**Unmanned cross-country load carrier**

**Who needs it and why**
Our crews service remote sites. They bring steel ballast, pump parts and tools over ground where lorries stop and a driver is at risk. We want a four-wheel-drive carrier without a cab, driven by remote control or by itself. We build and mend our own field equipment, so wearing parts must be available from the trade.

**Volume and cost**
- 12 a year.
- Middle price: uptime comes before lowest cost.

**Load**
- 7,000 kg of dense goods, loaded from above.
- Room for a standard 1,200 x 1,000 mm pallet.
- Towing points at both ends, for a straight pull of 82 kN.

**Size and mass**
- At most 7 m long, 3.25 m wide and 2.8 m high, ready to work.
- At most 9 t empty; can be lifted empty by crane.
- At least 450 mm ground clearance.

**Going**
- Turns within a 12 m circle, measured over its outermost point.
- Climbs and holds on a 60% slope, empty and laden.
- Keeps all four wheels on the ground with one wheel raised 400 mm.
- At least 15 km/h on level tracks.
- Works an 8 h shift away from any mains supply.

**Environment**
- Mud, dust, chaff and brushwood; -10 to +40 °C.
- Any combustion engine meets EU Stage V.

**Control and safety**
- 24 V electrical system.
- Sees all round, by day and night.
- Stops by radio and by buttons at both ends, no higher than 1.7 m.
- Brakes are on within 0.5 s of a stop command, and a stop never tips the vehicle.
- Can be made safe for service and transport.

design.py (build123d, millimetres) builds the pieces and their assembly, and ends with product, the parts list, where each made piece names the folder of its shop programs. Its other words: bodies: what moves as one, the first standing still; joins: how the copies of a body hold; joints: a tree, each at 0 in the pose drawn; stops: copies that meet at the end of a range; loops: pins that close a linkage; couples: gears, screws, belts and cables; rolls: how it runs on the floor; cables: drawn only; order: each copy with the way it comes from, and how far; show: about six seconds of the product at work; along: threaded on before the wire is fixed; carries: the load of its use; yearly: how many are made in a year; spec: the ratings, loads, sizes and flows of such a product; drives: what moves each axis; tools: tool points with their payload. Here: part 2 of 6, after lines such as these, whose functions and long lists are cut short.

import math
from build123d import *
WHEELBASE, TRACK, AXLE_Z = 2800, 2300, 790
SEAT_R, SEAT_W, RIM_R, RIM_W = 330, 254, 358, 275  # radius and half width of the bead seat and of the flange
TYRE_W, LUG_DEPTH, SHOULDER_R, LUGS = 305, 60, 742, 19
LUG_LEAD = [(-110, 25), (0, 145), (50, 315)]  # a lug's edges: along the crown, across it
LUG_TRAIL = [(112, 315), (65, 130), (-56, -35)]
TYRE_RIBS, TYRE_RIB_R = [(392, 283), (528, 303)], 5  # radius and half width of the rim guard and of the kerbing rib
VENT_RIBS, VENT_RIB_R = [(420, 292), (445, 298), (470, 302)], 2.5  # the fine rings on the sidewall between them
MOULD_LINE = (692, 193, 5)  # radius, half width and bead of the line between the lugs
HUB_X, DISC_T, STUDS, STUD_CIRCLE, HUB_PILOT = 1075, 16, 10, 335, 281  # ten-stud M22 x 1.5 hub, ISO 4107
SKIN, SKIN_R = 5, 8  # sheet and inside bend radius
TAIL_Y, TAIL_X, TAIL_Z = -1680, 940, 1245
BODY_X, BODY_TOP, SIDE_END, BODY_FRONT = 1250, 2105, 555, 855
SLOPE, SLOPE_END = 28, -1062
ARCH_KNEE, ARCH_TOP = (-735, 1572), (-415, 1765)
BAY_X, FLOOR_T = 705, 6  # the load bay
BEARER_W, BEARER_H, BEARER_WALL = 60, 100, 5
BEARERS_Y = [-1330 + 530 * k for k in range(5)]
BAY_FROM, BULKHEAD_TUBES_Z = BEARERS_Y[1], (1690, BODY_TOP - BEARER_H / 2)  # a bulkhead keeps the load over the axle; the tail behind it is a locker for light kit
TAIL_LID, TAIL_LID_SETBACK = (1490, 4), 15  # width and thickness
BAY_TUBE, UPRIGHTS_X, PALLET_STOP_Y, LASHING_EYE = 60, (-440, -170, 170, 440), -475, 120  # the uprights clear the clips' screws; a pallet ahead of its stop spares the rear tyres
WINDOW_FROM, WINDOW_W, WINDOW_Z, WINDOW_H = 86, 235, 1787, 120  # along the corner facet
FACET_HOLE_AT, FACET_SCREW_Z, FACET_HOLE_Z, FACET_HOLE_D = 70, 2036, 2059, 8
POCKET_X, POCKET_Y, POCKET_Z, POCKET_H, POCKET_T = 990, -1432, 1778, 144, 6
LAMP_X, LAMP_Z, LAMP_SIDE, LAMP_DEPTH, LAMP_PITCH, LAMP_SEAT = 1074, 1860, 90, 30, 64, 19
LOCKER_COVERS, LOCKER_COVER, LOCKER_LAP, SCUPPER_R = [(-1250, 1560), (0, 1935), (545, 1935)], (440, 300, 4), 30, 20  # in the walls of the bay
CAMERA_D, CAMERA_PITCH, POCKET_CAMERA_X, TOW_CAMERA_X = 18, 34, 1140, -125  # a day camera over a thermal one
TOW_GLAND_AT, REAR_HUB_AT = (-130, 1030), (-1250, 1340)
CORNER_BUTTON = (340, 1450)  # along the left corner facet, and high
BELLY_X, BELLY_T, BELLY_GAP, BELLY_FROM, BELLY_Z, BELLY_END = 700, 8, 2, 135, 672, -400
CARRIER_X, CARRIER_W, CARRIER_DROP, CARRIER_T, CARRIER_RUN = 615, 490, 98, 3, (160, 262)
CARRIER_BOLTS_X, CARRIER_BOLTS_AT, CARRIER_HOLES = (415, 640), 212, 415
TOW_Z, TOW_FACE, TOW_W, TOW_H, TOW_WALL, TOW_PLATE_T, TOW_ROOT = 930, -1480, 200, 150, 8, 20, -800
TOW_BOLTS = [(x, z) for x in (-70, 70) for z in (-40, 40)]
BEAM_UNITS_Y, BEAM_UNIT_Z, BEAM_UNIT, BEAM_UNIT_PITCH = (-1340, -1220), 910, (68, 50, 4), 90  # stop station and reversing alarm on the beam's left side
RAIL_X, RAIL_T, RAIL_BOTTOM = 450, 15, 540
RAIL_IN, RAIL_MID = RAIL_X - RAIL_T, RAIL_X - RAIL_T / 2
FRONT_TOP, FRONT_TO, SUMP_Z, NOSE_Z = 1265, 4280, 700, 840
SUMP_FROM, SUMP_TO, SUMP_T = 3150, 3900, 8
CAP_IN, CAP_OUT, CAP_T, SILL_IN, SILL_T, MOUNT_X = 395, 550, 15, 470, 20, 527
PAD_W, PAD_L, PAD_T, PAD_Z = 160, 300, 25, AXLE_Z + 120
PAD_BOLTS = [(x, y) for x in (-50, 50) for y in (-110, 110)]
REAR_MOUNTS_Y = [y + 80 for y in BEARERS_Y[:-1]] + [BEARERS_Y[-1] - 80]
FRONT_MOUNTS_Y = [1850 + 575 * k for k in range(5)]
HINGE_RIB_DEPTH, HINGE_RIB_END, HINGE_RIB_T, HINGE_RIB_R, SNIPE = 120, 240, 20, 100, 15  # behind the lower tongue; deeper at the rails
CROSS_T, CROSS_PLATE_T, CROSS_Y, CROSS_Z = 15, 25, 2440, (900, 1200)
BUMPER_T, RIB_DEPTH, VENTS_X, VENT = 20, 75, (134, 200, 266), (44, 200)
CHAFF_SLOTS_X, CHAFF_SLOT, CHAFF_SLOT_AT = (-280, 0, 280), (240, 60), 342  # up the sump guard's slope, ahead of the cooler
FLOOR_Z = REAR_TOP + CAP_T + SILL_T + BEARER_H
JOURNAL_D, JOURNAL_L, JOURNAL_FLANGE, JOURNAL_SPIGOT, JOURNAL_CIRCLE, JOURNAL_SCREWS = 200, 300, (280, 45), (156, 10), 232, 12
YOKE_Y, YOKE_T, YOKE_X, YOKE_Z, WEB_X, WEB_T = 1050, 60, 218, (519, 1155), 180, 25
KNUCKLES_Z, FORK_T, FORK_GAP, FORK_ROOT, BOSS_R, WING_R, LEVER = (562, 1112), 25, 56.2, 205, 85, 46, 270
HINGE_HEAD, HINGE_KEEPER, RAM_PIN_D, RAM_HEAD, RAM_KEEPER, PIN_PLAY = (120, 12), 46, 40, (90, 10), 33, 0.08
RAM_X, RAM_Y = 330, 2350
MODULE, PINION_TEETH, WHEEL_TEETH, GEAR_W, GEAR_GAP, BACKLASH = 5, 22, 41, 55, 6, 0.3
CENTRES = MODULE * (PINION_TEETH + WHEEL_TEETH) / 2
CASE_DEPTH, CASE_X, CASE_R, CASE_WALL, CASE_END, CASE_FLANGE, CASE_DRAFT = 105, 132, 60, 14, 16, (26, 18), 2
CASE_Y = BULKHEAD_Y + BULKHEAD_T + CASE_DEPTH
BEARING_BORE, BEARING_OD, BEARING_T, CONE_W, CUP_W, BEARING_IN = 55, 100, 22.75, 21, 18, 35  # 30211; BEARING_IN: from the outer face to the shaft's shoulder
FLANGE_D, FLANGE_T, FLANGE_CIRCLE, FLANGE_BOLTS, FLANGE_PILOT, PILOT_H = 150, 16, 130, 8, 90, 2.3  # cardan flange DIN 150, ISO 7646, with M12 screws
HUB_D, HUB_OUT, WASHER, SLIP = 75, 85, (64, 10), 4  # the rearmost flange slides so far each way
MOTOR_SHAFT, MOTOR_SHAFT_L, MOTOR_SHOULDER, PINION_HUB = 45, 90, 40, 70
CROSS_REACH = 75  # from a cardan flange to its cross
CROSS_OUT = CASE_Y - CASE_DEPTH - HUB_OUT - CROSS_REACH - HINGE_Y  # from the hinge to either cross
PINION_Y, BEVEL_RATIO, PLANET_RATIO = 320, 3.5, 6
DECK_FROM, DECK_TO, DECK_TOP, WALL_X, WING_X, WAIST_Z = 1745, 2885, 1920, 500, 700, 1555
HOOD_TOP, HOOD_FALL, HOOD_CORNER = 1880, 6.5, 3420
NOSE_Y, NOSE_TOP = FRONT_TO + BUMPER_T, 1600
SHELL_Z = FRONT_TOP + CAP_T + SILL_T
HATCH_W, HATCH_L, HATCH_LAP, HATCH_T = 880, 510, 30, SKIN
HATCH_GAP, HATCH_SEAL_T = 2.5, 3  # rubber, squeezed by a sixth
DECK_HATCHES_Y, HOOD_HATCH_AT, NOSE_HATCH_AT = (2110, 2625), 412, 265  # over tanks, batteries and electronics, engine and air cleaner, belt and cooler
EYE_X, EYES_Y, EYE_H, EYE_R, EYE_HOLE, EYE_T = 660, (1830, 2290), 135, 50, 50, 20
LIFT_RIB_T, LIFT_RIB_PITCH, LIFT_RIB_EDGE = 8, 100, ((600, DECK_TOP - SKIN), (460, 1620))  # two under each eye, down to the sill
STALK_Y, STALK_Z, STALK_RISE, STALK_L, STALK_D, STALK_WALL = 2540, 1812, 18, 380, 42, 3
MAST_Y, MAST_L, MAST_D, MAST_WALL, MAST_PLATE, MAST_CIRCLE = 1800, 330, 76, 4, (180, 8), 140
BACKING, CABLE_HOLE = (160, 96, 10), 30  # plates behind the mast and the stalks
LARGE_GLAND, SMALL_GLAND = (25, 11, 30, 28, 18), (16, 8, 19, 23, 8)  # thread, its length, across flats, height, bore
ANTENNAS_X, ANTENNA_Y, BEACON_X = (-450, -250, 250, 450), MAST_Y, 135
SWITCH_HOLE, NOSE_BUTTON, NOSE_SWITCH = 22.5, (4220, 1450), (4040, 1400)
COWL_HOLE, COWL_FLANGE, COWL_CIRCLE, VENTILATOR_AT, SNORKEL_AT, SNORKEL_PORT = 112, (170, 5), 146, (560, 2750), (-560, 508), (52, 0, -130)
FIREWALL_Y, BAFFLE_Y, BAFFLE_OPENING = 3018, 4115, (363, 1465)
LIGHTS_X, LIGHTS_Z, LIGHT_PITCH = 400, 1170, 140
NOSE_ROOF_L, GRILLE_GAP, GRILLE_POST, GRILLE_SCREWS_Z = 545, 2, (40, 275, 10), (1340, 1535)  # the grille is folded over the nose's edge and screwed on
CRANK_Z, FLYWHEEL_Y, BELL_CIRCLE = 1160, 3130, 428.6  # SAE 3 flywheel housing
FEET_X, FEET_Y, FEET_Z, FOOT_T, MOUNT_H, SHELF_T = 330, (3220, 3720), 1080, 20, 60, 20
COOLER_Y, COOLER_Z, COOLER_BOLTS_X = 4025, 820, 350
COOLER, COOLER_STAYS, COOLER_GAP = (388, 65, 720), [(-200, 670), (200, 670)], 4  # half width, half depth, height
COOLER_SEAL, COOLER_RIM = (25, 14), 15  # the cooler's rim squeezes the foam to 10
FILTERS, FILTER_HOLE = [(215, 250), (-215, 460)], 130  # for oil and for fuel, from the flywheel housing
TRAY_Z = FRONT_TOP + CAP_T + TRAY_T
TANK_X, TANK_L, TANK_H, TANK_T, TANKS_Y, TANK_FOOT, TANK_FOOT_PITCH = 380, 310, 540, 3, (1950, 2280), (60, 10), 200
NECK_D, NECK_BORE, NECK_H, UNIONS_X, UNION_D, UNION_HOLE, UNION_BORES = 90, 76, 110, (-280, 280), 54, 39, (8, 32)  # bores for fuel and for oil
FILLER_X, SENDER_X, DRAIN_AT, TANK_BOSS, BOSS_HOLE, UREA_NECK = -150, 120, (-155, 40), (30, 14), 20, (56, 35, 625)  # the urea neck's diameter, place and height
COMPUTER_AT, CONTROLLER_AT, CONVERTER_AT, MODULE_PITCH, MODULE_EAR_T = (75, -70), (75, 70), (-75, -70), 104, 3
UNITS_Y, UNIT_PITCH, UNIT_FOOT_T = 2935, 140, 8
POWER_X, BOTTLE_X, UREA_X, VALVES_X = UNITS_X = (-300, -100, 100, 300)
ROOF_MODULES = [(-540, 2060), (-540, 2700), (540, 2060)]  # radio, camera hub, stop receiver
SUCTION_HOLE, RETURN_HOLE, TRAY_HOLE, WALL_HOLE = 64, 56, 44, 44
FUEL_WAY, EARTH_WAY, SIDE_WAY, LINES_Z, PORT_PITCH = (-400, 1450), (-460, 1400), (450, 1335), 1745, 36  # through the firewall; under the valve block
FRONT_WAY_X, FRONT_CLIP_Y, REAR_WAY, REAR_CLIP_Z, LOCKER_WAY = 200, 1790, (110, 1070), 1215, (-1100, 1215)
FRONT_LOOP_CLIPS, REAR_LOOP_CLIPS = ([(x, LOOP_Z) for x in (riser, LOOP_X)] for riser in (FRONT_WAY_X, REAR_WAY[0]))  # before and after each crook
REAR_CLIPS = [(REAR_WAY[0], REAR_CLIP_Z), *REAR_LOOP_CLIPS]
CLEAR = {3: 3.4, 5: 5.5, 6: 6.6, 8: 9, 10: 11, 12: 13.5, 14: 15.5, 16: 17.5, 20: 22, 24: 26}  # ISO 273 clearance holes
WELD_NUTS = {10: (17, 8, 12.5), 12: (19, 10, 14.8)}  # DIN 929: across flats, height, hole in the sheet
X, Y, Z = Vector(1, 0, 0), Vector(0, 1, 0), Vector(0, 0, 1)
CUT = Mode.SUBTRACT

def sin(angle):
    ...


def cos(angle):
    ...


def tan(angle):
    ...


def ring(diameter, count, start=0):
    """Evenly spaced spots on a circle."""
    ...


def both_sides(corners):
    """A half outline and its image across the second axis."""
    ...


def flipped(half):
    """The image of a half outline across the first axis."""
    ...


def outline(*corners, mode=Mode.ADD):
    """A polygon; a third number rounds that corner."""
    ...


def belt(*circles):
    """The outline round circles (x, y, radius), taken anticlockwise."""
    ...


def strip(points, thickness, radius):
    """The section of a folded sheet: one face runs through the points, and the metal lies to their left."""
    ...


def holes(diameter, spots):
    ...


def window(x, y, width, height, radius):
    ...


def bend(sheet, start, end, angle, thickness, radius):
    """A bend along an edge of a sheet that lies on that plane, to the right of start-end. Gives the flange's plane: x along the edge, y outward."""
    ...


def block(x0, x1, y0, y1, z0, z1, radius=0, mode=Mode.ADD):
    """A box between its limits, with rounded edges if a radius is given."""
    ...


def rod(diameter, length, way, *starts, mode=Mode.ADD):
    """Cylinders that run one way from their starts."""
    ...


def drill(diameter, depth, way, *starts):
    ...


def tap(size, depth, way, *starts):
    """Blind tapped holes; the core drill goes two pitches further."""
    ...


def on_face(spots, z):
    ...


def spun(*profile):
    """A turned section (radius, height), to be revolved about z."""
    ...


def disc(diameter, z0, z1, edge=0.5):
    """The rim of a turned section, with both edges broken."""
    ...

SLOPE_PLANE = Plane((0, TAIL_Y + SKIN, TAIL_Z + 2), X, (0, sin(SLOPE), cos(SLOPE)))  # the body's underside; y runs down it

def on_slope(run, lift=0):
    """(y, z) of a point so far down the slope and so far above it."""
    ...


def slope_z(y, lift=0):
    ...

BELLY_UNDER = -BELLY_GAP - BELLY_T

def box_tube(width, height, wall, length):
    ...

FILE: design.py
def make_bulkhead_rib():
    """Carries the lower tongue, the steering stops and the lock lugs on to both rails. Its corners are sniped to clear the rails' welds."""
    toe = RAIL_IN - SNIPE
    with BuildPart() as rib:
        with BuildSketch():
            outline(*both_sides([(toe, 0), (RAIL_IN, SNIPE), (RAIL_IN, HINGE_RIB_END), (toe, HINGE_RIB_END), (toe - HINGE_RIB_END + HINGE_RIB_DEPTH, HINGE_RIB_DEPTH, HINGE_RIB_R)]))
        extrude(amount=HINGE_RIB_T / 2, both=True)
    return rib.part


def make_cross_plate():
    with BuildPart() as plate:
        with BuildSketch(Plane.XZ):
            outline(*both_sides([(RAIL_IN, CROSS_Z[0]), (RAIL_IN, CROSS_Z[1])]))
            window(0, AXLE_Z + 2 * CENTRES, 300, 100, 45)  # the motor's hoses
        extrude(amount=-CROSS_PLATE_T)
    return plate.part


def make_cylinder_lug():
    wide, long = RAIL_IN - RAM_X, CROSS_Y - RAM_Y
    with BuildPart() as lug:
        with BuildSketch():
            outline((wide, long), (-60, long), (-60, -50, 48), (wide, -50))
            holes(RAM_PIN_D, [(0, 0)])
            holes(10, [(0, RAM_KEEPER)])
        extrude(amount=FORK_T / 2, both=True)
    return lug.part


def make_engine_shelf():
    with BuildPart() as shelf:
        with BuildSketch():
            outline((RAIL_IN, FEET_Y[0] - 110), (RAIL_IN, FEET_Y[1] + 110), (FEET_X - 55, FEET_Y[1] + 60, 30), (FEET_X - 55, FEET_Y[0] - 60, 30))
            holes(CLEAR[16], [(FEET_X, y) for y in FEET_Y])
        extrude(amount=SHELF_T / 2, both=True)
    return shelf.part


COOLER_BOLTS = [(s * COOLER_BOLTS_X, 90) for s in (-1, 1)] + [(s * 150, 90) for s in (-1, 1)]


def make_cooler_shelf():
    with BuildPart() as shelf:
        with BuildSketch():
            outline(*both_sides([(RAIL_IN, -75), (RAIL_IN, 155)]))
            holes(10, COOLER_BOLTS)
        extrude(amount=-CROSS_T)
    return shelf.part


def make_frame_baffle():
    """Closes the gap between the cooler and a rail."""
    with BuildPart() as baffle:
        with BuildSketch(Plane.XZ):
            outline((COOLER[0] + COOLER_GAP, COOLER_Z), (RAIL_IN, COOLER_Z), (RAIL_IN, FRONT_TOP), (COOLER[0] + COOLER_GAP, FRONT_TOP))
        extrude(amount=SKIN / 2, both=True)
    return baffle.part


def make_sump_guard():
    with BuildPart() as guard:
        with BuildSketch(Plane.YZ):
            strip([(FRONT_TO - 4, NOSE_Z - 4 * (NOSE_Z - SUMP_Z) / (FRONT_TO - SUMP_TO)), (SUMP_TO, SUMP_Z), (SUMP_FROM, SUMP_Z)], SUMP_T, 2 * SUMP_T)
        extrude(amount=RAIL_X + 10, both=True)
        drill(80, SUMP_T, -Z, (0, 3500, SUMP_Z), *[(s * FEET_X, y, SUMP_Z) for s in (-1, 1) for y in FEET_Y])  # oil drain, and ways to the engine mounts
        drill(FILTER_HOLE, SUMP_T, -Z, *[(x, FLYWHEEL_Y + y, SUMP_Z) for x, y in FILTERS])  # the filters come out downward
        with BuildSketch(Plane((0, SUMP_TO, SUMP_Z), X, X.cross(Vector(0, FRONT_TO - SUMP_TO, NOSE_Z - SUMP_Z)))):
            with Locations(*[(x, CHAFF_SLOT_AT) for x in CHAFF_SLOTS_X]):
                RectangleRounded(*CHAFF_SLOT, 20)  # what falls off the cooler's screen drops out here
        extrude(amount=-SUMP_T, mode=CUT)
    return guard.part


LIGHTS = (-LIGHTS_X, 0, LIGHTS_X)  # lamp, camera, lamp


def make_bumper():
    with BuildPart() as bumper:
        with BuildSketch(Plane.XZ):
            outline(*both_sides([(RAIL_X + 20, NOSE_Z - 20), (CAP_OUT, TOW_Z + 60), (CAP_OUT, FRONT_TOP + CAP_T)]))
            holes(16, [(x, TOW_Z + z) for x, z in TOW_BOLTS])
            holes(8, [(x + s * LIGHT_PITCH / 2, LIGHTS_Z) for x in LIGHTS for s in (-1, 1)])
            holes(20, [(x, LIGHTS_Z) for x in LIGHTS])
            for x in VENTS_X:
                for side in (-1, 1):
                    window(side * x, LIGHTS_Z - 30, *VENT, 20)  # cooling air comes in here and through the grille
        extrude(amount=-BUMPER_T)
    return bumper.part


def make_bumper_rib():
    with BuildPart() as rib:
        with BuildSketch():
            outline(*both_sides([(RAIL_IN, -RIB_DEPTH), (RAIL_IN, 0)]))
        extrude(amount=CROSS_PLATE_T / 2, both=True)
    return rib.part


# Rear body

CORNER = BODY_X - TAIL_X
SIDE_FROM, SIDE_TO = TAIL_Y + CORNER + SKIN * sin(45), SIDE_END - SKIN * sin(45)
SLOPE_RUN = (SLOPE_END - TAIL_Y - SKIN) / cos(SLOPE)
INSIDE = [(TAIL_X - SKIN * tan(45 / 2), TAIL_Y + SKIN), (BODY_X - SKIN, TAIL_Y + CORNER + SKIN * tan(45 / 2)),
          (BODY_X - SKIN, SIDE_END - SKIN * tan(45 / 2)), (BODY_X - BODY_FRONT + SIDE_END - SKIN * tan(45 / 2), BODY_FRONT - SKIN)]  # the walls' inner corners in plan


CORNER_FACE = Plane((TAIL_X, TAIL_Y, 0), X + Y, X - Y).offset(-SKIN)  # the right corner plate's inner face
BAY_MID = (BAY_FROM + INSIDE[3][1]) / 2
TAIL_LID_Y = TAIL_Y + TAIL_LID_SETBACK, BAY_FROM - SKIN
TAIL_LID_SCREWS = [(s * (TAIL_LID[0] / 2 - 18), y) for s in (-1, 1) for y in (TAIL_LID_Y[0] + 30, sum(TAIL_LID_Y) / 2, TAIL_LID_Y[1] - 30)]
LOCKER_SCREWS = [(x * (LOCKER_COVER[0] - LOCKER_LAP) / 2, y * (LOCKER_COVER[1] - LOCKER_LAP) / 2) for x in (-1, 1) for y in (-1, 1)]


def make_tail_plate():
    half = TAIL_X - SKIN * sin(45)
    with BuildPart() as tail:
        with BuildSketch(Plane.XZ):
            outline(*both_sides([(half, TAIL_Z), (half, BODY_TOP)]))
        extrude(amount=-SKIN)
    return tail.part


def corner_plate(button=False):
    long = CORNER / cos(45)
    with BuildPart() as corner:
        with BuildSketch():
            outline((0, TAIL_Z), (long, slope_z(SIDE_FROM) - 2), (long, BODY_TOP), (0, BODY_TOP))
            window(WINDOW_FROM + WINDOW_W / 2, WINDOW_Z + WINDOW_H / 2, WINDOW_W, WINDOW_H, 4)
            holes(FACET_HOLE_D, [(FACET_HOLE_AT, FACET_HOLE_Z)])
            holes(6, [(FACET_HOLE_AT, FACET_SCREW_Z)])
            if button:
                holes(SWITCH_HOLE, [CORNER_BUTTON])
        extrude(amount=SKIN / 2, both=True)
    return corner.part


def make_corner_plate():
    return corner_plate()


def make_left_corner_plate():
    return corner_plate(button=True)


def make_front_wall():
    setback = (SKIN_R + SKIN) * tan(45 / 2)
    half, long, high = BODY_X - BODY_FRONT + SIDE_END - setback, (BODY_FRONT - SIDE_END) / cos(45) - setback, BODY_TOP - ARCH_TOP[1]
    wall, skirt = Plane((0, BODY_FRONT, 0), X, -Y), FLOOR_Z - BEARER_H
    with BuildPart() as front:
        with BuildSketch(wall):
            outline(*both_sides([(BAY_X + SKIN, skirt), (BAY_X + SKIN, ARCH_TOP[1], 5), (half, ARCH_TOP[1]), (half, BODY_TOP)]))
            holes(5, both_sides([(x + P_CLIP_HX, z) for x, z in REAR_CLIPS]))
        extrude(amount=SKIN)
        for side in (1, -1):
            with BuildSketch(bend(wall, *((side * half, ARCH_TOP[1]), (side * half, BODY_TOP))[::-side], 45, SKIN, SKIN_R)):
                outline((0, 0), (high, 0), (high, long), (0, long))
            extrude(amount=SKIN)
    return front.part


def make_side_plate():
    with BuildPart() as side:
        with BuildSketch(Plane.YZ):
            outline((SIDE_FROM, BODY_TOP), (SIDE_FROM, slope_z(SIDE_FROM) - 2), (SLOPE_END, slope_z(SLOPE_END) - 2), (*ARCH_KNEE, SKIN_R), (*ARCH_TOP, SKIN_R), (SIDE_TO, ARCH_TOP[1]), (SIDE_TO, BODY_TOP))
        extrude(amount=SKIN / 2, both=True)
    return side.part


def make_slope_plate():
    lap = BELLY_FROM + 25
    with BuildPart() as plate:
        with BuildSketch():
            outline(*both_sides([(INSIDE[0][0], 0, 20), (INSIDE[1][0], (INSIDE[1][1] - INSIDE[0][1]) / cos(SLOPE)), (INSIDE[1][0], SLOPE_RUN), (BAY_X - 2, SLOPE_RUN), (BAY_X - 2, lap, 5)]))
        extrude(amount=SKIN)
    return plate.part


def arch_liner(side):
    with BuildPart() as liner:
        with BuildSketch(Plane.YZ.offset(BAY_X + SKIN)):
            strip([on_slope(SLOPE_RUN, SKIN + 0.3), ARCH_KNEE, ARCH_TOP, (INSIDE[3][1], ARCH_TOP[1])], SKIN, SKIN_R)
        extrude(amount=BODY_X - BAY_X - 2 * SKIN)
        with BuildSketch(Plane.XY.offset(ARCH_TOP[1])):
            outline(INSIDE[2], (INSIDE[2][0], INSIDE[3][1]), (INSIDE[3][0] - 8, INSIDE[3][1]), (INSIDE[3][0] + 4, INSIDE[3][1] - 4))
        extrude(amount=SKIN, mode=CUT)
        if side < 0:
            mirror(about=Plane.YZ, mode=Mode.REPLACE)
    return liner.part


def make_right_liner():
    return arch_liner(1)


def make_left_liner():
    return arch_liner(-1)


def make_bay_wall():
    rear, front, skirt = INSIDE[0][1], INSIDE[3][1], FLOOR_Z - BEARER_H
    with BuildPart() as wall:
        with BuildSketch(Plane.YZ):
            outline((rear, BODY_TOP - SKIN), (rear, slope_z(rear, SKIN)), on_slope(SLOPE_RUN, SKIN), (ARCH_KNEE[0], skirt - 30, 20), (ARCH_KNEE[0] + 60, skirt, 20), (front, skirt), (front, BODY_TOP - SKIN))
            holes(WALL_HOLE, [LOCKER_WAY])  # the harness enters the side lockers
            holes(2 * SCUPPER_R, [on_slope(SLOPE_RUN, SKIN)])  # drains their lowest corner
            holes(5, [(REAR_HUB_AT[0] + s * MODULE_PITCH / 2, REAR_HUB_AT[1]) for s in (-1, 1)])
            for y, z in LOCKER_COVERS:
                window(y, z, LOCKER_COVER[0] - 2 * LOCKER_LAP, LOCKER_COVER[1] - 2 * LOCKER_LAP, 40)
                holes(6, [(y + u, z + v) for u, v in LOCKER_SCREWS])
        extrude(amount=SKIN / 2, both=True)
    return wall.part


def make_locker_cover():
    with BuildPart() as cover:
        with BuildSketch():
            RectangleRounded(*LOCKER_COVER[:2], 20)
            holes(CLEAR[6], LOCKER_SCREWS)
        extrude(amount=LOCKER_COVER[2])
    return cover.part


def make_side_deck():
    with BuildPart() as deck:
        with BuildSketch():
            outline((BAY_X, INSIDE[0][1]), (*INSIDE[0], 20), INSIDE[1], INSIDE[2], (*INSIDE[3], 20), (BAY_X, INSIDE[3][1]))
            holes(6, [(x, y) for x, y in TAIL_LID_SCREWS if x > 0])
        extrude(amount=SKIN / 2, both=True)
    return deck.part


def make_body_rib():
    wide, high = BODY_X - BAY_X - 2 * SKIN, BODY_TOP - ARCH_TOP[1] - 2 * SKIN
    with BuildPart() as rib:
        with BuildSketch(Plane.XZ):
            Rectangle(wide, high)
            window(0, 0, wide - 100, high - 90, 40)
        extrude(amount=SKIN / 2, both=True)
    return rib.part


def floor_plate(start, end):
    with BuildPart() as floor:
        with BuildSketch():
            outline(*both_sides([(BAY_X, start), (BAY_X, end)]))
            holes(45, [(s * MOUNT_X, y) for s in (-1, 1) for y in REAR_MOUNTS_Y if start < y < end])  # drains, and the way to the body bolts
        extrude(amount=FLOOR_T)
    return floor.part


def make_load_floor():
    return floor_plate(BAY_FROM, INSIDE[3][1])


def make_tail_floor():
    return floor_plate(INSIDE[0][1], BAY_FROM - SKIN)


def make_bay_bulkhead():
    with BuildPart() as bulkhead:
        with BuildSketch(Plane.XZ):
            outline(*both_sides([(BAY_X, FLOOR_Z), (BAY_X, BODY_TOP)]))
        extrude(amount=SKIN)
    return bulkhead.part


def make_wall_upright():
    """Backs the bay's front wall when a load pushes it in a stop."""
    return box_tube(BAY_TUBE, BAY_TUBE, BEARER_WALL, BODY_TOP - BEARER_H - FLOOR_Z - FLOOR_T)


def make_pallet_stop():
    return box_tube(BAY_TUBE, BAY_TUBE, BEARER_WALL, 2 * BAY_X)


def make_lashing_eye():
    """Stands in the corner between the floor and an end wall of the bay, and is welded to both."""
    side, middle = LASHING_EYE, LASHING_EYE - EYE_R
    with BuildPart() as eye:
        with BuildSketch(Plane.YZ):
            outline((SNIPE, 0), (side, 0), (side, side, EYE_R), (0, side), (0, SNIPE))
            holes(EYE_HOLE, [(middle, middle)])
        extrude(amount=EYE_T / 2, both=True)
    return eye.part


def make_tail_lid():
    with BuildPart() as lid:
        with BuildSketch():
            outline(*both_sides([(TAIL_LID[0] / 2, y, 20) for y in TAIL_LID_Y]))
            holes(CLEAR[6], TAIL_LID_SCREWS)
        extrude(amount=TAIL_LID[1])
    return lid.part


def make_cross_tube():
    return box_tube(BEARER_W, BEARER_H, BEARER_WALL, 2 * BAY_X)


def sill(start, end, hole, mounts):
    with BuildPart() as bar:
        with BuildSketch():
            outline((SILL_IN, start), (CAP_OUT, start, 15), (CAP_OUT, end, 15), (SILL_IN, end))
            holes(hole, [(MOUNT_X, y) for y in mounts])
        extrude(amount=SILL_T / 2, both=True)
    return bar.part


def make_rear_sill():
    return sill(BEARERS_Y[0] - 50, BEARERS_Y[-1] + 50, CLEAR[14], REAR_MOUNTS_Y)


POCKET_DIAGONAL = INSIDE[0][0] - INSIDE[0][1]  # x - y on the facet's inner face


def make_lamp_pocket():
    with BuildPart() as pocket:
        with BuildSketch():
            strip([(POCKET_X, POCKET_X - POCKET_DIAGONAL), (POCKET_X, POCKET_Y), (POCKET_DIAGONAL + POCKET_Y, POCKET_Y)], POCKET_T, POCKET_T + 1)
        extrude(amount=POCKET_H / 2, both=True)
        for z in (LAMP_Z - POCKET_Z - POCKET_H / 2, POCKET_Z + POCKET_H / 2 - LAMP_Z):  # one row for each side of the vehicle
            drill(6, POCKET_T, Y, *[(LAMP_X + s * LAMP_PITCH / 2, POCKET_Y, z) for s in (-1, 1)])
        drill(34, POCKET_T, Y, (LAMP_X, POCKET_Y, 0))
        drill(CAMERA_D + 0.5, POCKET_T, Y, *[(POCKET_CAMERA_X, POCKET_Y, s * CAMERA_PITCH / 2) for s in (-1, 1)])
    return pocket.part


def make_pocket_lid():
    x, y = POCKET_X - 12, POCKET_Y + 12
    with BuildPart() as lid:
        with BuildSketch():
            outline((x, x - POCKET_DIAGONAL), (POCKET_DIAGONAL + y, y), (x, y, 15))
        extrude(amount=POCKET_T / 2, both=True)
    return lid.part


def make_tail_lamp():
    """Its back is at z = 0."""
    with BuildPart() as lamp:
        with BuildSketch():
            RectangleRounded(LAMP_SIDE, LAMP_SIDE, 10)
        extrude(amount=LAMP_DEPTH)
        fillet(lamp.edges().group_by(Axis.Z)[-1], 4)
        with BuildSketch(Plane.XY.offset(LAMP_DEPTH)):
            RectangleRounded(LAMP_SIDE - 14, LAMP_SIDE - 24, 6)
            with Locations((-10, 0), (10, 0)):
                RectangleRounded(16, LAMP_SIDE - 34, 3, mode=CUT)
        extrude(amount=-4, mode=CUT)
        drill(CLEAR[6], LAMP_DEPTH, Z, (-LAMP_PITCH / 2, 0, 0), (LAMP_PITCH / 2, 0, 0))
        drill(11, LAMP_DEPTH, Z, *[(s * LAMP_PITCH / 2, 0, LAMP_SEAT) for s in (-1, 1)])
    return lamp.part


def make_rear_camera():
    """A threaded barrel; the panel's face is at z = 0."""
    with BuildPart() as camera:
        revolve(spun((0, -45), (CAMERA_D / 2, -45), (CAMERA_D / 2, 0), (12, 0), (12, 8), (9, 10), (7, 10), (7, 8), (0, 8)), Axis.Z)
    return camera.part


def beam_unit():
    """A sealed box with two ears along x; its back is at z = 0."""
    side, height, ear = BEAM_UNIT
    with BuildPart() as unit:
        with BuildSketch():
            RectangleRounded(BEAM_UNIT_PITCH + 18, 30, 6)
            holes(CLEAR[6], [(-BEAM_UNIT_PITCH / 2, 0), (BEAM_UNIT_PITCH / 2, 0)])
        extrude(amount=ear)
        block(-side / 2, side / 2, -side / 2, side / 2, 0, height, 4)
    return unit.part


def make_stop_station():
    with BuildPart() as station:
        add(beam_unit())
        with Locations((0, 0, BEAM_UNIT[1])):
            add(make_stop_button())
    return station.part


def make_reversing_alarm():
    with BuildPart() as alarm:
        add(beam_unit())
        drill(54, 20, -Z, (0, 0, BEAM_UNIT[1]))
        rod(24, 20, -Z, (0, 0, BEAM_UNIT[1]))  # the folded horn's centre
    return alarm.part


def make_plate_carrier():
    top, knee = on_slope(CARRIER_RUN[0], BELLY_UNDER), on_slope(CARRIER_RUN[1], BELLY_UNDER)
    with BuildPart() as carrier:
        with BuildSketch(Plane.YZ.offset(CARRIER_X)):
            strip([(knee[0], knee[1] - CARRIER_DROP), knee, top], CARRIER_T, CARRIER_T)
        extrude(amount=CARRIER_W / 2, both=True)
        drill(CLEAR[12], CARRIER_T, -SLOPE_PLANE.z_dir, *[(x, *on_slope(CARRIER_BOLTS_AT, BELLY_UNDER)) for x in CARRIER_BOLTS_X])
        drill(12, CARRIER_T, -Y, *[(CARRIER_X + s * CARRIER_HOLES / 2, knee[0], knee[1] - CARRIER_DROP + 32) for s in (-1, 1)])
    return carrier.part


def make_lifting_eye():
    with BuildPart() as eye:
        with BuildSketch(Plane.YZ):
            belt((-EYE_R - 10, 0, 0), (EYE_R + 10, 0, 0), (0, EYE_H - EYE_R, EYE_R))
            holes(EYE_HOLE, [(0, EYE_H - EYE_R)])
        extrude(amount=EYE_T / 2, both=True)
    return eye.part


# Front shell: a level deck, a hood that falls forward, and a narrow nose

WING = WING_X - SKIN - WALL_X  # how far the hood's shoulder stands out, inside
HOOD_TO = HOOD_CORNER + WING
DECK_MID = (DECK_FROM + DECK_TO) / 2
ROOF_SCREWS = [(x, y + s * MODULE_PITCH / 2) for x, y in ROOF_MODULES for s in (-1, 1)]
HATCH_SCREWS = [(x * (HATCH_W - HATCH_LAP) / 2, y * (HATCH_L - HATCH_LAP) / 2) for x, y in ((-1, -1), (0, -1), (1, -1), (-1, 1), (0, 1), (1, 1))]
COWL_SCREWS = ring(COWL_CIRCLE, 4, 45)
FILLERS = [(FILLER_X, y - DECK_HATCHES_Y[0]) for y in TANKS_Y]
UREA_NECK_AT = (UREA_X, (UNITS_Y + UREA_NECK[1] - DECK_TO) / cos(HOOD_FALL))
FIREWALL_WAYS = [FUEL_WAY, EARTH_WAY, *both_sides([SIDE_WAY]), (UREA_X, LINES_Z), (BOTTLE_X, LINES_Z)]


def hood(z, y):
    """The height at y of a line that starts at z and falls with the hood."""
    return z - (y - DECK_TO) * tan(HOOD_FALL)


EAVES = HOOD_TOP - SKIN
FALLING = Vector(0, cos(HOOD_FALL), -sin(HOOD_FALL))
HOOD_PLANE = Plane((0, DECK_TO, EAVES), X, X.cross(FALLING))
NOSE_EDGE = Vector(0, NOSE_Y - SKIN - HOOD_TO, NOSE_TOP - SKIN - hood(EAVES, HOOD_TO))
NOSE_PLANE = Plane((0, HOOD_TO, hood(EAVES, HOOD_TO)), X, X.cross(NOSE_EDGE))
FACET_PLANE = Plane((WALL_X, DECK_TO, WAIST_Z), FALLING, (X + Z).cross(FALLING) * -1)
CORNER_PLANE = Plane((WALL_X, HOOD_TO, 0), Y - X, X + Y)

def flat_on(plane, corners):
    return [tuple(plane.to_local_coords(Vector(c)))[:2] for c in corners]


def hatch_opening(y):
    window(0, y, HATCH_W - 2 * HATCH_LAP, HATCH_L - 2 * HATCH_LAP, 40)
    holes(WELD_NUTS[10][2], [(u, y + v) for u, v in HATCH_SCREWS])


def cowl_opening(x, y):
    holes(COWL_HOLE, [(x, y)])
    holes(5, [(x + u, y + v) for u, v in COWL_SCREWS])


def make_front_sill():
    return sill(DECK_FROM, NOSE_Y, 14, FRONT_MOUNTS_Y)


def make_deck_side():
    with BuildPart() as side:
        with BuildSketch(Plane.XZ):
            strip([(WALL_X, SHELL_Z), (WALL_X, WAIST_Z), (WING_X, WAIST_Z + WING_X - WALL_X), (WING_X, DECK_TOP - SKIN)], SKIN, SKIN_R)
        extrude(amount=(DECK_TO - DECK_FROM) / 2, both=True)
        drill(SWITCH_HOLE, SKIN, -X, *[(WING_X, s * (STALK_Y - DECK_MID), STALK_Z) for s in (-1, 1)])  # the stalk's cable and a mode lamp
    return side.part


def deck_lining():
    """Up the inside of a deck side."""
    inset = SKIN * tan(45 / 2)
    return [(WALL_X - SKIN, SHELL_Z), (WALL_X - SKIN, WAIST_Z + inset, SKIN_R + SKIN), (WING_X - SKIN, WAIST_Z + WING_X - WALL_X + inset, SKIN_R), (WING_X - SKIN, DECK_TOP - SKIN)]


def make_deck_wall():
    with BuildPart() as wall:
        with BuildSketch(Plane.XZ):
            outline(*both_sides(deck_lining()))
            for k in range(-8, 9):
                window(30 * k, DECK_TOP - 170, 10, 150, 4)  # the ventilator's air leaves here
            holes(5, both_sides([(x + P_CLIP_HX, z) for x, z in FRONT_LOOP_CLIPS]))
        extrude(amount=-SKIN)
    return wall.part


def make_lift_rib():
    top, knee = LIFT_RIB_EDGE
    with BuildPart() as rib:
        with BuildSketch(Plane.XZ):
            outline(*deck_lining(), top, (*knee, 100), (knee[0], SHELL_Z))
        extrude(amount=LIFT_RIB_T / 2, both=True)
    return rib.part


def over_the_sill(foot):
    return [(SILL_IN - 2, foot), (SILL_IN - 2, SHELL_Z), (WALL_X - SKIN, SHELL_Z)]


def make_firewall():
    """Between the tanks, batteries and electronics and the engine; fire-stop sealant closes its edges."""
    waist = hood(WAIST_Z, FIREWALL_Y)
    with BuildPart() as wall:
        with BuildSketch(Plane.XZ):
            outline(*both_sides([*over_the_sill(TRAY_Z + 2), (WALL_X - SKIN, waist), (WALL_X, waist), (WALL_X + WING, waist + WING), (WALL_X + WING, hood(EAVES, FIREWALL_Y + SKIN))]))
            holes(WALL_HOLE, FIREWALL_WAYS)
        extrude(amount=-SKIN)
    return wall.part


def make_cooler_baffle():
    """Keeps the fan from drawing its own warm air round the cooler."""
    foot, top = FRONT_TOP + CAP_T + 5, NOSE_PLANE.origin.Z + (BAFFLE_Y + SKIN - HOOD_TO) * NOSE_EDGE.Z / NOSE_EDGE.Y
    with BuildPart() as baffle:
        with BuildSketch(Plane.XZ):
            outline(*both_sides([(*BAFFLE_OPENING, 20), (BAFFLE_OPENING[0], foot), *over_the_sill(foot), (WALL_X - SKIN, top)]))
            holes(WALL_HOLE, both_sides([SIDE_WAY]))
            holes(CLEAR[8], [(x, COOLER_Z + z) for x, z in COOLER_STAYS])
        extrude(amount=-SKIN)
    return baffle.part


def cooler_rim(foot):
    """The cooler's edge above the frame, where it stands with its foot at that height."""
    (x, _, height), width, low = COOLER, COOLER_SEAL[0], foot + SHELL_Z - COOLER_Z
    outline(*both_sides([(x - width, foot + height - width), (x - width, low), (x, low), (x, foot + height)]))


def make_cooler_seal():
    with BuildPart() as seal:
        with BuildSketch(Plane.XZ):
            cooler_rim(COOLER_Z)
        extrude(amount=COOLER_SEAL[1])
    return seal.part


def make_deck_brow():
    with BuildPart() as brow:
        with BuildSketch(Plane.XZ):
            outline(*both_sides([(WING_X - SKIN, EAVES - 60), (WING_X - SKIN, DECK_TOP - SKIN)]))
        extrude(amount=SKIN)
    return brow.part


def make_deck_roof():
    with BuildPart() as roof:
        with BuildSketch():
            outline(*both_sides([(WING_X, DECK_FROM), (WING_X, DECK_TO)]))
            for y in DECK_HATCHES_Y:
                hatch_opening(y)
            holes(16.5, [(x, ANTENNA_Y) for x in (*ANTENNAS_X, BEACON_X)])
            holes(CABLE_HOLE, [(0, MAST_Y)])
            holes(5, ROOF_SCREWS)
            cowl_opening(*VENTILATOR_AT)
        extrude(amount=-SKIN)
    return roof.part


def make_hood_wall():
    with BuildPart() as wall:
        with BuildSketch(Plane.YZ):
            outline((DECK_TO, SHELL_Z), (NOSE_Y - SKIN, SHELL_Z), (NOSE_Y - SKIN, NOSE_TOP - SKIN, SKIN_R), (HOOD_TO, hood(EAVES, HOOD_TO)), (HOOD_TO, hood(WAIST_Z, HOOD_TO)), (DECK_TO, WAIST_Z))
            for k in range(8):
                window(HOOD_TO + 70 + 38 * k, SHELL_Z + 180, 20, 260, 9)  # cooling air leaves here and below; too narrow for a hand
            holes(SWITCH_HOLE, [NOSE_BUTTON, NOSE_SWITCH])
        extrude(amount=SKIN / 2, both=True)
    return wall.part


def make_hood_facet():
    corners = [(x, y, hood(WAIST_Z + x - WALL_X, y)) for x, y in ((WALL_X, DECK_TO + 0.5), (WALL_X + WING, DECK_TO + 0.5), (WALL_X + WING, HOOD_CORNER), (WALL_X, HOOD_TO))]
    with BuildPart() as facet:
        with BuildSketch():
            outline(*flat_on(FACET_PLANE, corners))
        extrude(amount=SKIN / 2, both=True)
    return facet.part


def make_hood_shoulder():
    with BuildPart() as shoulder:
        with BuildSketch(Plane.YZ):
            outline(*[(y, hood(z, y)) for y, z in ((DECK_TO, WAIST_Z + WING), (HOOD_CORNER, WAIST_Z + WING), (HOOD_CORNER, EAVES), (DECK_TO, EAVES))])
        extrude(amount=SKIN / 2, both=True)
    return shoulder.part


def make_hood_corner():
    corners = [(x, y, hood(z, y)) for x, y, z in ((WALL_X, HOOD_TO, WAIST_Z), (WALL_X, HOOD_TO, EAVES), (WALL_X + WING, HOOD_CORNER, EAVES), (WALL_X + WING, HOOD_CORNER, WAIST_Z + WING))]
    with BuildPart() as corner:
        with BuildSketch():
            outline(*flat_on(CORNER_PLANE, corners))
        extrude(amount=SKIN / 2, both=True)
    return corner.part


def make_hood_roof():
    with BuildPart() as roof:
        with BuildSketch():
            outline(*both_sides([(WING_X, 0), *[(x, (y - DECK_TO) / cos(HOOD_FALL)) for x, y in ((WING_X, HOOD_CORNER - SKIN), (WALL_X, HOOD_TO))]]))
            hatch_opening(HOOD_HATCH_AT)
            cowl_opening(*SNORKEL_AT)
            holes(UREA_NECK[0] + 8, [UREA_NECK_AT])
        extrude(amount=SKIN)
    return roof.part


def make_nose_roof():
    with BuildPart() as roof:
        with BuildSketch():
            outline(*both_sides([(WALL_X, 0), (WALL_X, NOSE_ROOF_L)]))
            hatch_opening(NOSE_HATCH_AT)
        extrude(amount=SKIN)
    return roof.part


GRILLE_POST_X = WALL_X - SKIN - GRILLE_POST[0] / 2
GRILLE_SCREWS = [(s * GRILLE_POST_X, z) for s in (1, -1) for z in GRILLE_SCREWS_Z]


def make_grille():
    """With it off, the room ahead of the cooler is open from the front and from above, and the screen lifts out."""
    top, face = NOSE_PLANE.from_local_coords((0, NOSE_ROOF_L + GRILLE_GAP)), NOSE_Y - SKIN
    with BuildPart() as grille:
        with BuildSketch(Plane.YZ):
            strip([(top.Y, top.Z), (face, NOSE_TOP - SKIN), (face, SHELL_Z)], SKIN, SKIN_R)
        extrude(amount=WALL_X, both=True)
        with BuildSketch(Plane.XZ.offset(-NOSE_Y)):
            with Locations((0, (SHELL_Z + NOSE_TOP) / 2 - 8)):
                with GridLocations(51, 0, 17, 1):
                    RectangleRounded(42, 244, 14)
        extrude(amount=SKIN, mode=CUT)
        with BuildSketch(NOSE_PLANE):
            with Locations((0, NOSE_EDGE.length - 86)):
                with GridLocations(38, 0, 23, 1):
                    RectangleRounded(24, 116, 9)
        extrude(amount=SKIN, mode=CUT)
        drill(CLEAR[10], SKIN, Y, *[(x, face, z) for x, z in GRILLE_SCREWS])
    return grille.part


def make_grille_post():
    width, height, thickness = GRILLE_POST
    with BuildPart() as post:
        with BuildSketch(Plane.XZ):
            outline(*both_sides([(width / 2, SHELL_Z), (width / 2, SHELL_Z + height)]))
            holes(10, [(0, z) for z in GRILLE_SCREWS_Z])
        extrude(amount=thickness)
    return post.part


def hatch_plate(fillers=()):
    with BuildPart() as hatch:
        with BuildSketch():
            RectangleRounded(HATCH_W, HATCH_L, 25)
            holes(CLEAR[10], HATCH_SCREWS)
            for filler in fillers:
                holes(NECK_D + 8, [filler])
        extrude(amount=HATCH_T)
    return hatch.part


def make_hatch():
    return hatch_plate()


def make_tank_hatch():
    return hatch_plate(FILLERS)


def make_hatch_seal():
    with BuildPart() as seal:
        with BuildSketch():
            RectangleRounded(HATCH_W, HATCH_L, 25)
            window(0, 0, HATCH_W - 2 * HATCH_LAP, HATCH_L - 2 * HATCH_LAP, 40)
            holes(CLEAR[10], HATCH_SCREWS)
        extrude(amount=-HATCH_SEAL_T)
    return seal.part


def roof_cowl(below, above):
    """A flanged unit that stands in a hole of the roof, whose face is at z = 0; air enters under its cap."""
    radius, (flange, thickness) = SNORKEL_PORT[0], COWL_FLANGE
    with BuildPart() as cowl:
        revolve(spun((0, -below), (radius, -below, 4), (radius, 0), (flange / 2, 0), (flange / 2, thickness), (45, thickness), (45, 30), (64, 30), (64, above, 20), (0, above)), Axis.Z)
        drill(CLEAR[5], thickness, Z, *on_face(COWL_SCREWS, 0))
    return cowl.part


def make_backing_plate():
    with BuildPart() as plate:
        with BuildSketch():
            RectangleRounded(*BACKING[:2], 20)
            holes(SMALL_GLAND[0], [(0, 0)])  # M16 x 1.5 for the cable gland
        extrude(amount=BACKING[2])
    return plate.part


def make_stalk():
    """Along z; its foot is mitred to sit on the deck's side."""
    with BuildPart() as stalk:
        with BuildSketch(Plane.XY.offset(-STALK_D)):
            Circle(STALK_D / 2)
            Circle(STALK_D / 2 - STALK_WALL, mode=CUT)
        extrude(amount=STALK_L + STALK_D)
        split(bisect_by=Plane((0, 0, 0), z_dir=(-sin(STALK_RISE), 0, cos(STALK_RISE))))
    return stalk.part


def make_side_camera():
    """Its socket slides on to the stalk, whose end is at z = 0; x is up."""
    level = Vector(-sin(STALK_RISE), 0, cos(STALK_RISE))
    with BuildPart() as camera:
        rod(STALK_D + 18, 70, Z, (0, 0, -55))
        with BuildSketch(Plane((-4, 0, 0), level, Y)):
            outline((0, 0), (0, 30), (35, 46, 40), (105, 46, 50), (135, 20, 20), (135, 0))
        revolve(axis=Axis((-4, 0, 0), level))
        for way in (Y, -Y):
            rod(54, 50, way, Vector(-4, 0, 0) + level * 75)  # lens hoods
            drill(44, 4, way, Vector(-4, 0, 0) + level * 75 + way * 46)
        rod(22, 40, -X, (0, 0, -28))
        drill(STALK_D + 0.4, 55, -Z, (0, 0, 0))
        drill(10, 40, -X, (0, 0, -28))
    return camera.part


def make_clamping_lever():
    with BuildPart() as lever:
        rod(10, 25, -Z, (0, 0, 0))
        rod(20, 28, Z, (0, 0, 0))
        rod(12, 55, (0.8, 0, 0.6), (0, 0, 18))
        with Locations((44, 0, 51)):
            Sphere(8)
    return lever.part


def make_mast():
    with BuildPart() as mast:
        with BuildSketch():
            Circle(MAST_D / 2)
            Circle(MAST_D / 2 - MAST_WALL, mode=CUT)
        extrude(amount=MAST_L)
    return mast.part


def make_mast_plate():
    with BuildPart() as plate:
        with BuildSketch():
            Circle(MAST_PLATE[0] / 2)
            holes(CABLE_HOLE, [(0, 0)])
            holes(CLEAR[8], ring(MAST_CIRCLE, 4, 45))
        extrude(amount=MAST_PLATE[1])
    return plate.part


def make_sensor_head():
    """Four pairs of day and thermal cameras under a lidar."""
    with BuildPart() as head:
        with BuildSketch():
            RectangleRounded(190, 190, 45)
        extrude(amount=110)
        chamfer(head.edges().group_by(Axis.Z)[-1], 12)
        revolve(spun((0, 110), (52, 110), (52, 130), (48, 130), (48, 168), (52, 168), (52, 184, 6), (0, 184)), Axis.Z)
        for way in (X, Y, -X, -Y):
            lenses = [way * 90 + Z.cross(way) * s * 25 + Z * 52 for s in (-1, 1)]
            rod(42, 18, way, *lenses)
            drill(34, 8, way, *[lens + way * 10 for lens in lenses])
        tap(8, 14, Z, *on_face(ring(MAST_CIRCLE, 4, 45), 0))
    return head.part


def make_antenna():
    with BuildPart() as antenna:
        revolve(spun((0, -25), (8, -25), (8, 0), (28, 0), (28, 12), (14, 35), (14, 110), (7, 125), (5, 480, 4), (0, 480)), Axis.Z)
    return antenna.part


def make_beacon():
    """A sounder and two lamp tiers on a pole, with a stud as the antennas have."""
    with BuildPart() as beacon:
        revolve(spun((0, -25), (8, -25), (8, 0), (35, 0), (35, 10), (15, 24), (15, 180), (45, 190), (45, 205), (34, 205), (34, 222), (45, 222), (45, 272), (42, 272), (42, 276), (45, 276), (45, 325, 12), (0, 325)), Axis.Z)
    return beacon.part


def make_mode_lamp():
    """22 mm; the panel's face is at z = 0."""
    with BuildPart() as lamp:
        revolve(spun((0, -45), (11, -45), (11, 0), (15, 0), (15, 5), (13, 5), (13, 18, 10), (0, 18)), Axis.Z)
    return lamp.part


def make_stop_button():
    """22 mm operator with a 40 mm mushroom head; the panel's face is at z = 0."""
    with BuildPart() as button:
        revolve(spun((0, -16), (11, -16), (11, 0), (15, 0), (15, 11), (9, 11), (9, 20), (20, 20), (20, 39, 9), (0, 39)), Axis.Z)
    return button.part


def make_key_switch():
    """22 mm operator, with its key drawn out."""
    with BuildPart() as switch:
        revolve(spun((0, -16), (11, -16), (11, 0), (15, 0), (15, 11), (9, 13), (9, 22, 1), (0, 22)), Axis.Z)
        block(-1, 1, -4, 4, 10, 22, mode=CUT)
    return switch.part


def make_isolator_handle():
    with BuildPart() as handle:
        revolve(spun((0, -20), (11, -20), (11, 0), (22, 0), (22, 14, 3), (0, 14)), Axis.Z)
        block(-35, 35, -7, 7, 12, 38, 4)
        drill(8, 14, Y, (24, -7, 27))  # for a padlock
    return handle.part


def make_isolator_body():
    with BuildPart() as body:
        block(-32, 32, -32, 32, 0, -60, 6)
        drill(22, 16, -Z, (0, 0, 0))
    return body.part


def make_contact_block():
    with BuildPart() as contacts:
        rod(30, 14, -Z, (0, 0, 0))
        block(-15, 15, -19, 19, -14, -44, 2)
        drill(22, 12, -Z, (0, 0, 0))
    return contacts.part


def bumper_unit():
    with BuildSketch() as foot:
        RectangleRounded(LIGHT_PITCH + 30, 80, 15)
        holes(CLEAR[8], [(-LIGHT_PITCH / 2, 0), (LIGHT_PITCH / 2, 0)])
    return foot.sketch


def make_head_lamp():
    with BuildPart() as lamp:
        extrude(bumper_unit(), UNIT_FOOT_T)
        block(-55, 55, -38, 38, 0, 50, 6)
        drill(26, 5, -Z, *on_face([(x, y) for x in (-32, 0, 32) for y in (-16, 16)], 50))
    return lamp.part


def make_front_camera():
    with BuildPart() as camera:
        extrude(bumper_unit(), UNIT_FOOT_T)
        block(-55, 55, -32, 32, 0, 60, 6)
        drill(38, 8, -Z, (-26, 0, 60), (26, 0, 60))
    return camera.part


# Wheels, about z, with +z outboard on the right


CROWN_R = AXLE_Z - LUG_DEPTH


def tyre_lug(side):
    """A curved bar with sloping flanks, from the crown down one shoulder."""
    root = [(600, TYRE_W), (545, TYRE_W - 14), (CROWN_R - 80, TYRE_W - 35)]
    with BuildPart() as lug:
        for radius, flare in ((AXLE_Z + 10, 0), (520, 28)):
            with BuildSketch(Plane.YZ.offset(radius)):
                with BuildLine():
                    lead, trail = ([(along * radius / AXLE_Z + way * flare, side * across) for along, across in edge] for edge, way in ((LUG_LEAD, -1), (LUG_TRAIL, 1)))
                    ThreePointArc(*lead)
                    Line(lead[-1], trail[0])
                    ThreePointArc(*trail)
                    Line(trail[-1], lead[0])
                make_face()
        loft(ruled=True)
        with BuildSketch(Plane.XZ.rotated((0, 0, 180))):
            with BuildLine():
                ThreePointArc((SHOULDER_R, -TYRE_W), (AXLE_Z, 0), (SHOULDER_R, TYRE_W))
                Polyline((SHOULDER_R, TYRE_W), *root, (CROWN_R - 15, 0), *flipped(root), (SHOULDER_R, -TYRE_W))
            make_face()
        revolve(axis=Axis.Z, mode=Mode.INTERSECT)
    return lug.part


def make_tyre():
    outside = [(SEAT_R, SEAT_W - 40), (SEAT_R, SEAT_W), (RIM_R + 1, SEAT_W), (RIM_R + 3, RIM_W + 3), (500, TYRE_W + 7, 300), (CROWN_R - 58, TYRE_W - 22, 70)]
    inside = [(400, SEAT_W, 60), (500, TYRE_W - 25, 200), (CROWN_R - 85, TYRE_W - 50, 50)]
    lugs = tyre_lug(1), tyre_lug(-1)
    with BuildPart() as tyre:
        with BuildSketch(Plane.XZ):
            outline(*outside, (CROWN_R + 12, 0, 560), *flipped(outside), *flipped(inside)[::-1], (CROWN_R - 22, 0, 500), *inside[::-1])
            with Locations(*TYRE_RIBS, *flipped(TYRE_RIBS)):
                Circle(TYRE_RIB_R)
            with Locations(*VENT_RIBS, *flipped(VENT_RIBS)):
                Circle(VENT_RIB_R)
            with Locations(MOULD_LINE[:2], *flipped([MOULD_LINE[:2]])):
                Circle(MOULD_LINE[2])
        revolve(axis=Axis.Z)
        add([lugs[k % 2].rotate(Axis.Z, 180 * k / LUGS, transform=True) for k in range(2 * LUGS)])
    return tyre.part


def make_rim():
    well, face = 292, HUB_X - TRACK / 2
    bed = [(RIM_R, RIM_W, 3), (RIM_R, SEAT_W), (SEAT_R, SEAT_W), (SEAT_R, 190), (318, 175), (318, 140), (well, 115), (well, -110), (SEAT_R, -170), (SEAT_R, -SEAT_W), (RIM_R, -SEAT_W), (RIM_R, -RIM_W, 3)]
    inside = [(350, -RIM_W), (343, -265), (317, -265, 12), (317, -174, 20), (well - 10, -114, 20), (well - 10, face), (HUB_PILOT / 2, face), (HUB_PILOT / 2, face + DISC_T), (well - 10, face + DISC_T),
              (well - 10, 120, 15), (306, 146, 15), (306, 180, 15), (317, 196, 15), (317, 265, 12), (343, 265), (350, RIM_W)]
    with BuildPart() as rim:
        revolve(spun(*bed, *inside), Axis.Z)
        drill(24, DISC_T, Z, *on_face(ring(STUD_CIRCLE, STUDS), face))
        rod(14, 60, (-0.5, 0, 0.87), (well, 0, 122))  # valve
        with BuildSketch(Plane.XZ.offset(-22)):
            outline((well + 18, 150), (well - 30, 185), (well + 28, 225))
        extrude(amount=-6)  # valve guard
    return rim.part


def make_wheel_nut():
    with BuildPart() as nut:
        extrude(hexagon(32), 27)
        revolve(spun((0, 0), (23, 0), (23, 5), (17, 9), (0, 9)), Axis.Z)
        drill(22, 27, Z, (0, 0, 0))
    return nut.part


# Axle, about x, with its pinion toward +y


def about_x(*profile):
    with BuildSketch() as section:
        outline(*profile)
    return section.sketch


AXLE_PORT = Vector(0, 250, 120)


def make_axle_centre():
    with BuildPart() as centre:
        revolve(about_x(*both_sides([(150, 0), (150, 228), (128, 228), (128, 208), (70, 226, 120)])), Axis.X)
        with BuildSketch():
            outline((0, 150), (120, 150), (88, 270), (88, 300), (0, 300))
        revolve(axis=Axis.Y)
        revolve(about_x(*both_sides([(150, 0), (150, 170), (128, 170), (128, 55.1), (95.2, 55.1), (95.2, 195), (70, 204, 40)])), Axis.X, mode=CUT)
        drill(120, 110, Y, (0, 120, 0))
        drill(60.2, 100, Y, (0, 200, 0))
        rod(30, 35, Z, AXLE_PORT - Z * 35)  # port of the differential lock and the brakes
    return centre.part


def make_axle_arm():
    with BuildPart() as arm:
        revolve(about_x((150, 0), (150, 228), (175, 228), (175, 195, 8), (325, 195, 20), (357, 112, 10), (860, 100, 100), (900, 125), (1035, 125, 6), (1035, 0)), Axis.X)
        block(RAIL_MID - PAD_W / 2, RAIL_MID + PAD_W / 2, -PAD_L / 2, PAD_L / 2, 40, PAD_Z - AXLE_Z)
        with Locations(Plane.YZ.offset(175)):
            with PolarLocations(212, 16, 11.25):
                Cylinder(11, 12, align=(Align.CENTER, Align.CENTER, Align.MIN))  # flange bolts
        revolve(about_x((150, 0), (150, 170), (240, 170), (240, 142), (332, 142), (332, 85), (400, 85), (400, 70), (940, 70), (940, 85), (1010, 85), (1010, 55.2), (1035, 55.2), (1035, 0)), Axis.X, mode=CUT)
        tap(24, 50, -Z, *[(RAIL_MID + x, y, PAD_Z - AXLE_Z) for x, y in PAD_BOLTS])
    return arm.part


def make_wheel_bearing():
    """Taper roller bearing 32022, 110 x 170 x 38, as one ring"""
    with BuildPart() as bearing:
        revolve(about_x((0, 55.05), (38, 55.05), (38, 66), (33, 68), (33, 77), (38, 79), (38, 85), (0, 85), (0, 75), (5, 73), (5, 63), (0, 62)), Axis.X)
    return bearing.part


def make_wheel_shaft():
    """With its planet carrier, three planets, flange and studs."""
    with BuildPart() as shaft:
        revolve(about_x((308, 0), (308, 125), (328, 125), (328, 55), (401, 55), (401, 64), (939, 64), (939, 55), (1040, 55), (1040, 120), (1047, 195), (HUB_X, 195), (HUB_X, HUB_PILOT / 2 - 0.2),
                        (HUB_X + 22, HUB_PILOT / 2 - 0.2), (HUB_X + 22, 110), (HUB_X + 60, 95, 15), (HUB_X + 60, 0)), Axis.X)
        rod(112, 58, X, *[(250, y, z) for y, z in ring(170, 3)])
        rod(22, 55, X, *[(HUB_X, y, z) for y, z in ring(STUD_CIRCLE, STUDS, -90)])
    return shaft.part


def make_differential():
    """Crown wheel, locked cage, half shafts, brake discs and sun gears."""
    half = [(305, 0), (305, 28), (225, 28), *[(x, r) for k in (2, 1, 0) for x, r in ((188 + 14 * k, 28), (188 + 14 * k, 160), (182 + 14 * k, 160), (182 + 14 * k, 28))], (130, 28), (130, 55), (95, 55), (95, 75), (80, 105)]
    with BuildPart() as differential:
        revolve(about_x(*both_sides(half)), Axis.X)
        revolve(about_x((-80, 90), (-80, 185), (-53.5, 185), (-37.8, 130), (-60, 130), (-60, 90)), Axis.X)
    return differential.part


def flange_bolts():
    return ring(FLANGE_CIRCLE, FLANGE_BOLTS, 180 / FLANGE_BOLTS)


def flange_rim(face):
    """The section of a companion flange, from its back to the end of its pilot."""
    return [*disc(FLANGE_D, face - FLANGE_T, face, 1), (FLANGE_PILOT / 2 - 0.02, face), *disc(FLANGE_PILOT - 0.04, face, face + PILOT_H)[2:]]


def make_axle_pinion():
    with BuildPart() as pinion:
        revolve(spun((0, 130), (130 / BEVEL_RATIO, 130), (185 / BEVEL_RATIO, 185), (52, 200), (45, 229.9), (30, 229.9), (30, 300.1), (45, 300.1), (45, PINION_Y - FLANGE_T),
                     *flange_rim(PINION_Y), (0, PINION_Y + PILOT_H)), Axis.Z)
        drill(12, FLANGE_T, -Z, *on_face(flange_bolts(), PINION_Y))
    return pinion.part


# Cardan shafts, along z

EAR_R, EAR_IN, EAR_OUT, THROAT, TRUNNION_D, YOKE_FLANGE_T = 22, 40, 56, 50, 24, 14


def ears(z, way, pin):
    """A yoke whose cross is at z, whose root lies that way from it, and whose bores run along pin."""
    side = Z.cross(pin)
    for s in (-1, 1):
        rod(2 * EAR_R, EAR_OUT - EAR_IN, pin * s, Z * z + pin * s * EAR_IN)
    for inner, near in ((EAR_IN, 0), (0, THROAT)):
        for s in (-1, 1):
            a, b = pin * s * inner + side * EAR_R + Z * (z + way * near), pin * s * EAR_OUT - side * EAR_R + Z * (z + way * (CROSS_REACH - YOKE_FLANGE_T + 4))
            block(a.X, b.X, a.Y, b.Y, a.Z, b.Z)
    drill(TRUNNION_D + 0.1, 2 * EAR_OUT - 6, pin, Z * z - pin * (EAR_OUT - 3))


def yoke_flange(z, way):
    """The flange of a yoke whose cross is at z."""
    face = z + way * CROSS_REACH
    rod(FLANGE_D, YOKE_FLANGE_T, Z * -way, (0, 0, face))
    ears(z, way, X)
    drill(FLANGE_PILOT, 3, Z * -way, (0, 0, face))
    drill(CLEAR[12], YOKE_FLANGE_T, Z * -way, *on_face(flange_bolts(), face))
    drill(20, CROSS_REACH + EAR_R, Z * -way, *on_face(flange_bolts(), face - way * YOKE_FLANGE_T))  # room for the screws


def spider(z, reach, diameter):
    rod(48, 30, Z, (0, 0, z - 15))
    for pin in (X, Y):
        rod(diameter, 2 * reach, pin, Z * z - pin * reach)


def make_flange_yoke():
    with BuildPart() as yoke:
        yoke_flange(0, -1)
    return yoke.part


def make_cardan_cross():
    with BuildPart() as cross:
        spider(0, EAR_OUT - 3.1, TRUNNION_D)
    return cross.part


def splines(play):
    with BuildSketch() as section:
        Circle(26 + play)
        with PolarLocations(0, 3, angular_range=180):
            Rectangle(60 + 2 * play, 12 + 2 * play)
    return section.sketch


def make_cardan_sleeve():
    with BuildPart() as sleeve:
        ears(0, 1, Y)
        rod(80, 2 * CROSS_OUT - 155, Z, (0, 0, THROAT + 5))
        extrude(Pos(0, 0, 80) * splines(0.05), 2 * CROSS_OUT, mode=CUT)
    return sleeve.part


def make_cardan_stub():
    with BuildPart() as stub:
        ears(0, 1, Y)
        extrude(Pos(0, 0, THROAT + 5) * splines(0), 2 * CROSS_OUT - 170)
    return stub.part


def straight_cardan(length):
    """From one flange's face at z = 0 to the other. It runs without an angle, so its yokes and crosses are one solid"""
    with BuildPart() as shaft:
        for z, way in ((CROSS_REACH, -1), (length - CROSS_REACH, 1)):
            ears(z, -way, Y)
            yoke_flange(z, way)
            spider(z, EAR_OUT - 1, TRUNNION_D + 2)
        rod(76, length - 2 * (CROSS_REACH + THROAT + 5), Z, (0, 0, CROSS_REACH + THROAT + 5))
    return shaft.part


JOURNAL_FRONT = YOKE_Y + JOURNAL_SPIGOT[1]
JOURNAL_REAR = YOKE_Y - JOURNAL_FLANGE[1] - JOURNAL_L
FRONT_FLANGE_Y, REAR_FLANGE_Y = CASE_Y + CASE_DEPTH + HUB_OUT, JOURNAL_REAR - HUB_OUT


def make_front_cardan():
    return straight_cardan(WHEELBASE - PINION_Y - FRONT_FLANGE_Y)


def make_rear_cardan():
    return straight_cardan(REAR_FLANGE_Y - PINION_Y)


# Transfer box; shafts and gears lie along z with their keys toward +x

SHOULDER = CASE_DEPTH - BEARING_IN
THROUGH_SHOULDER = (JOURNAL_FRONT - JOURNAL_REAR) / 2 - BEARING_IN
GEAR_MID = (GEAR_GAP + GEAR_W) / 2
WHEEL_KEY_AT = GEAR_MID + 2  # from the collar's middle
HUB_L = HUB_OUT + BEARING_IN - CONE_W
MOTOR_SEAT = CASE_DEPTH - MOTOR_SHOULDER - MOTOR_SHAFT_L / 2  # from the case's joint to the middle of the motor's keyed end
PINION_ENDS = MOTOR_SEAT - MOTOR_SHAFT_L / 2 - 0.5 - GEAR_MID, MOTOR_SEAT + MOTOR_SHAFT_L / 2 - GEAR_MID
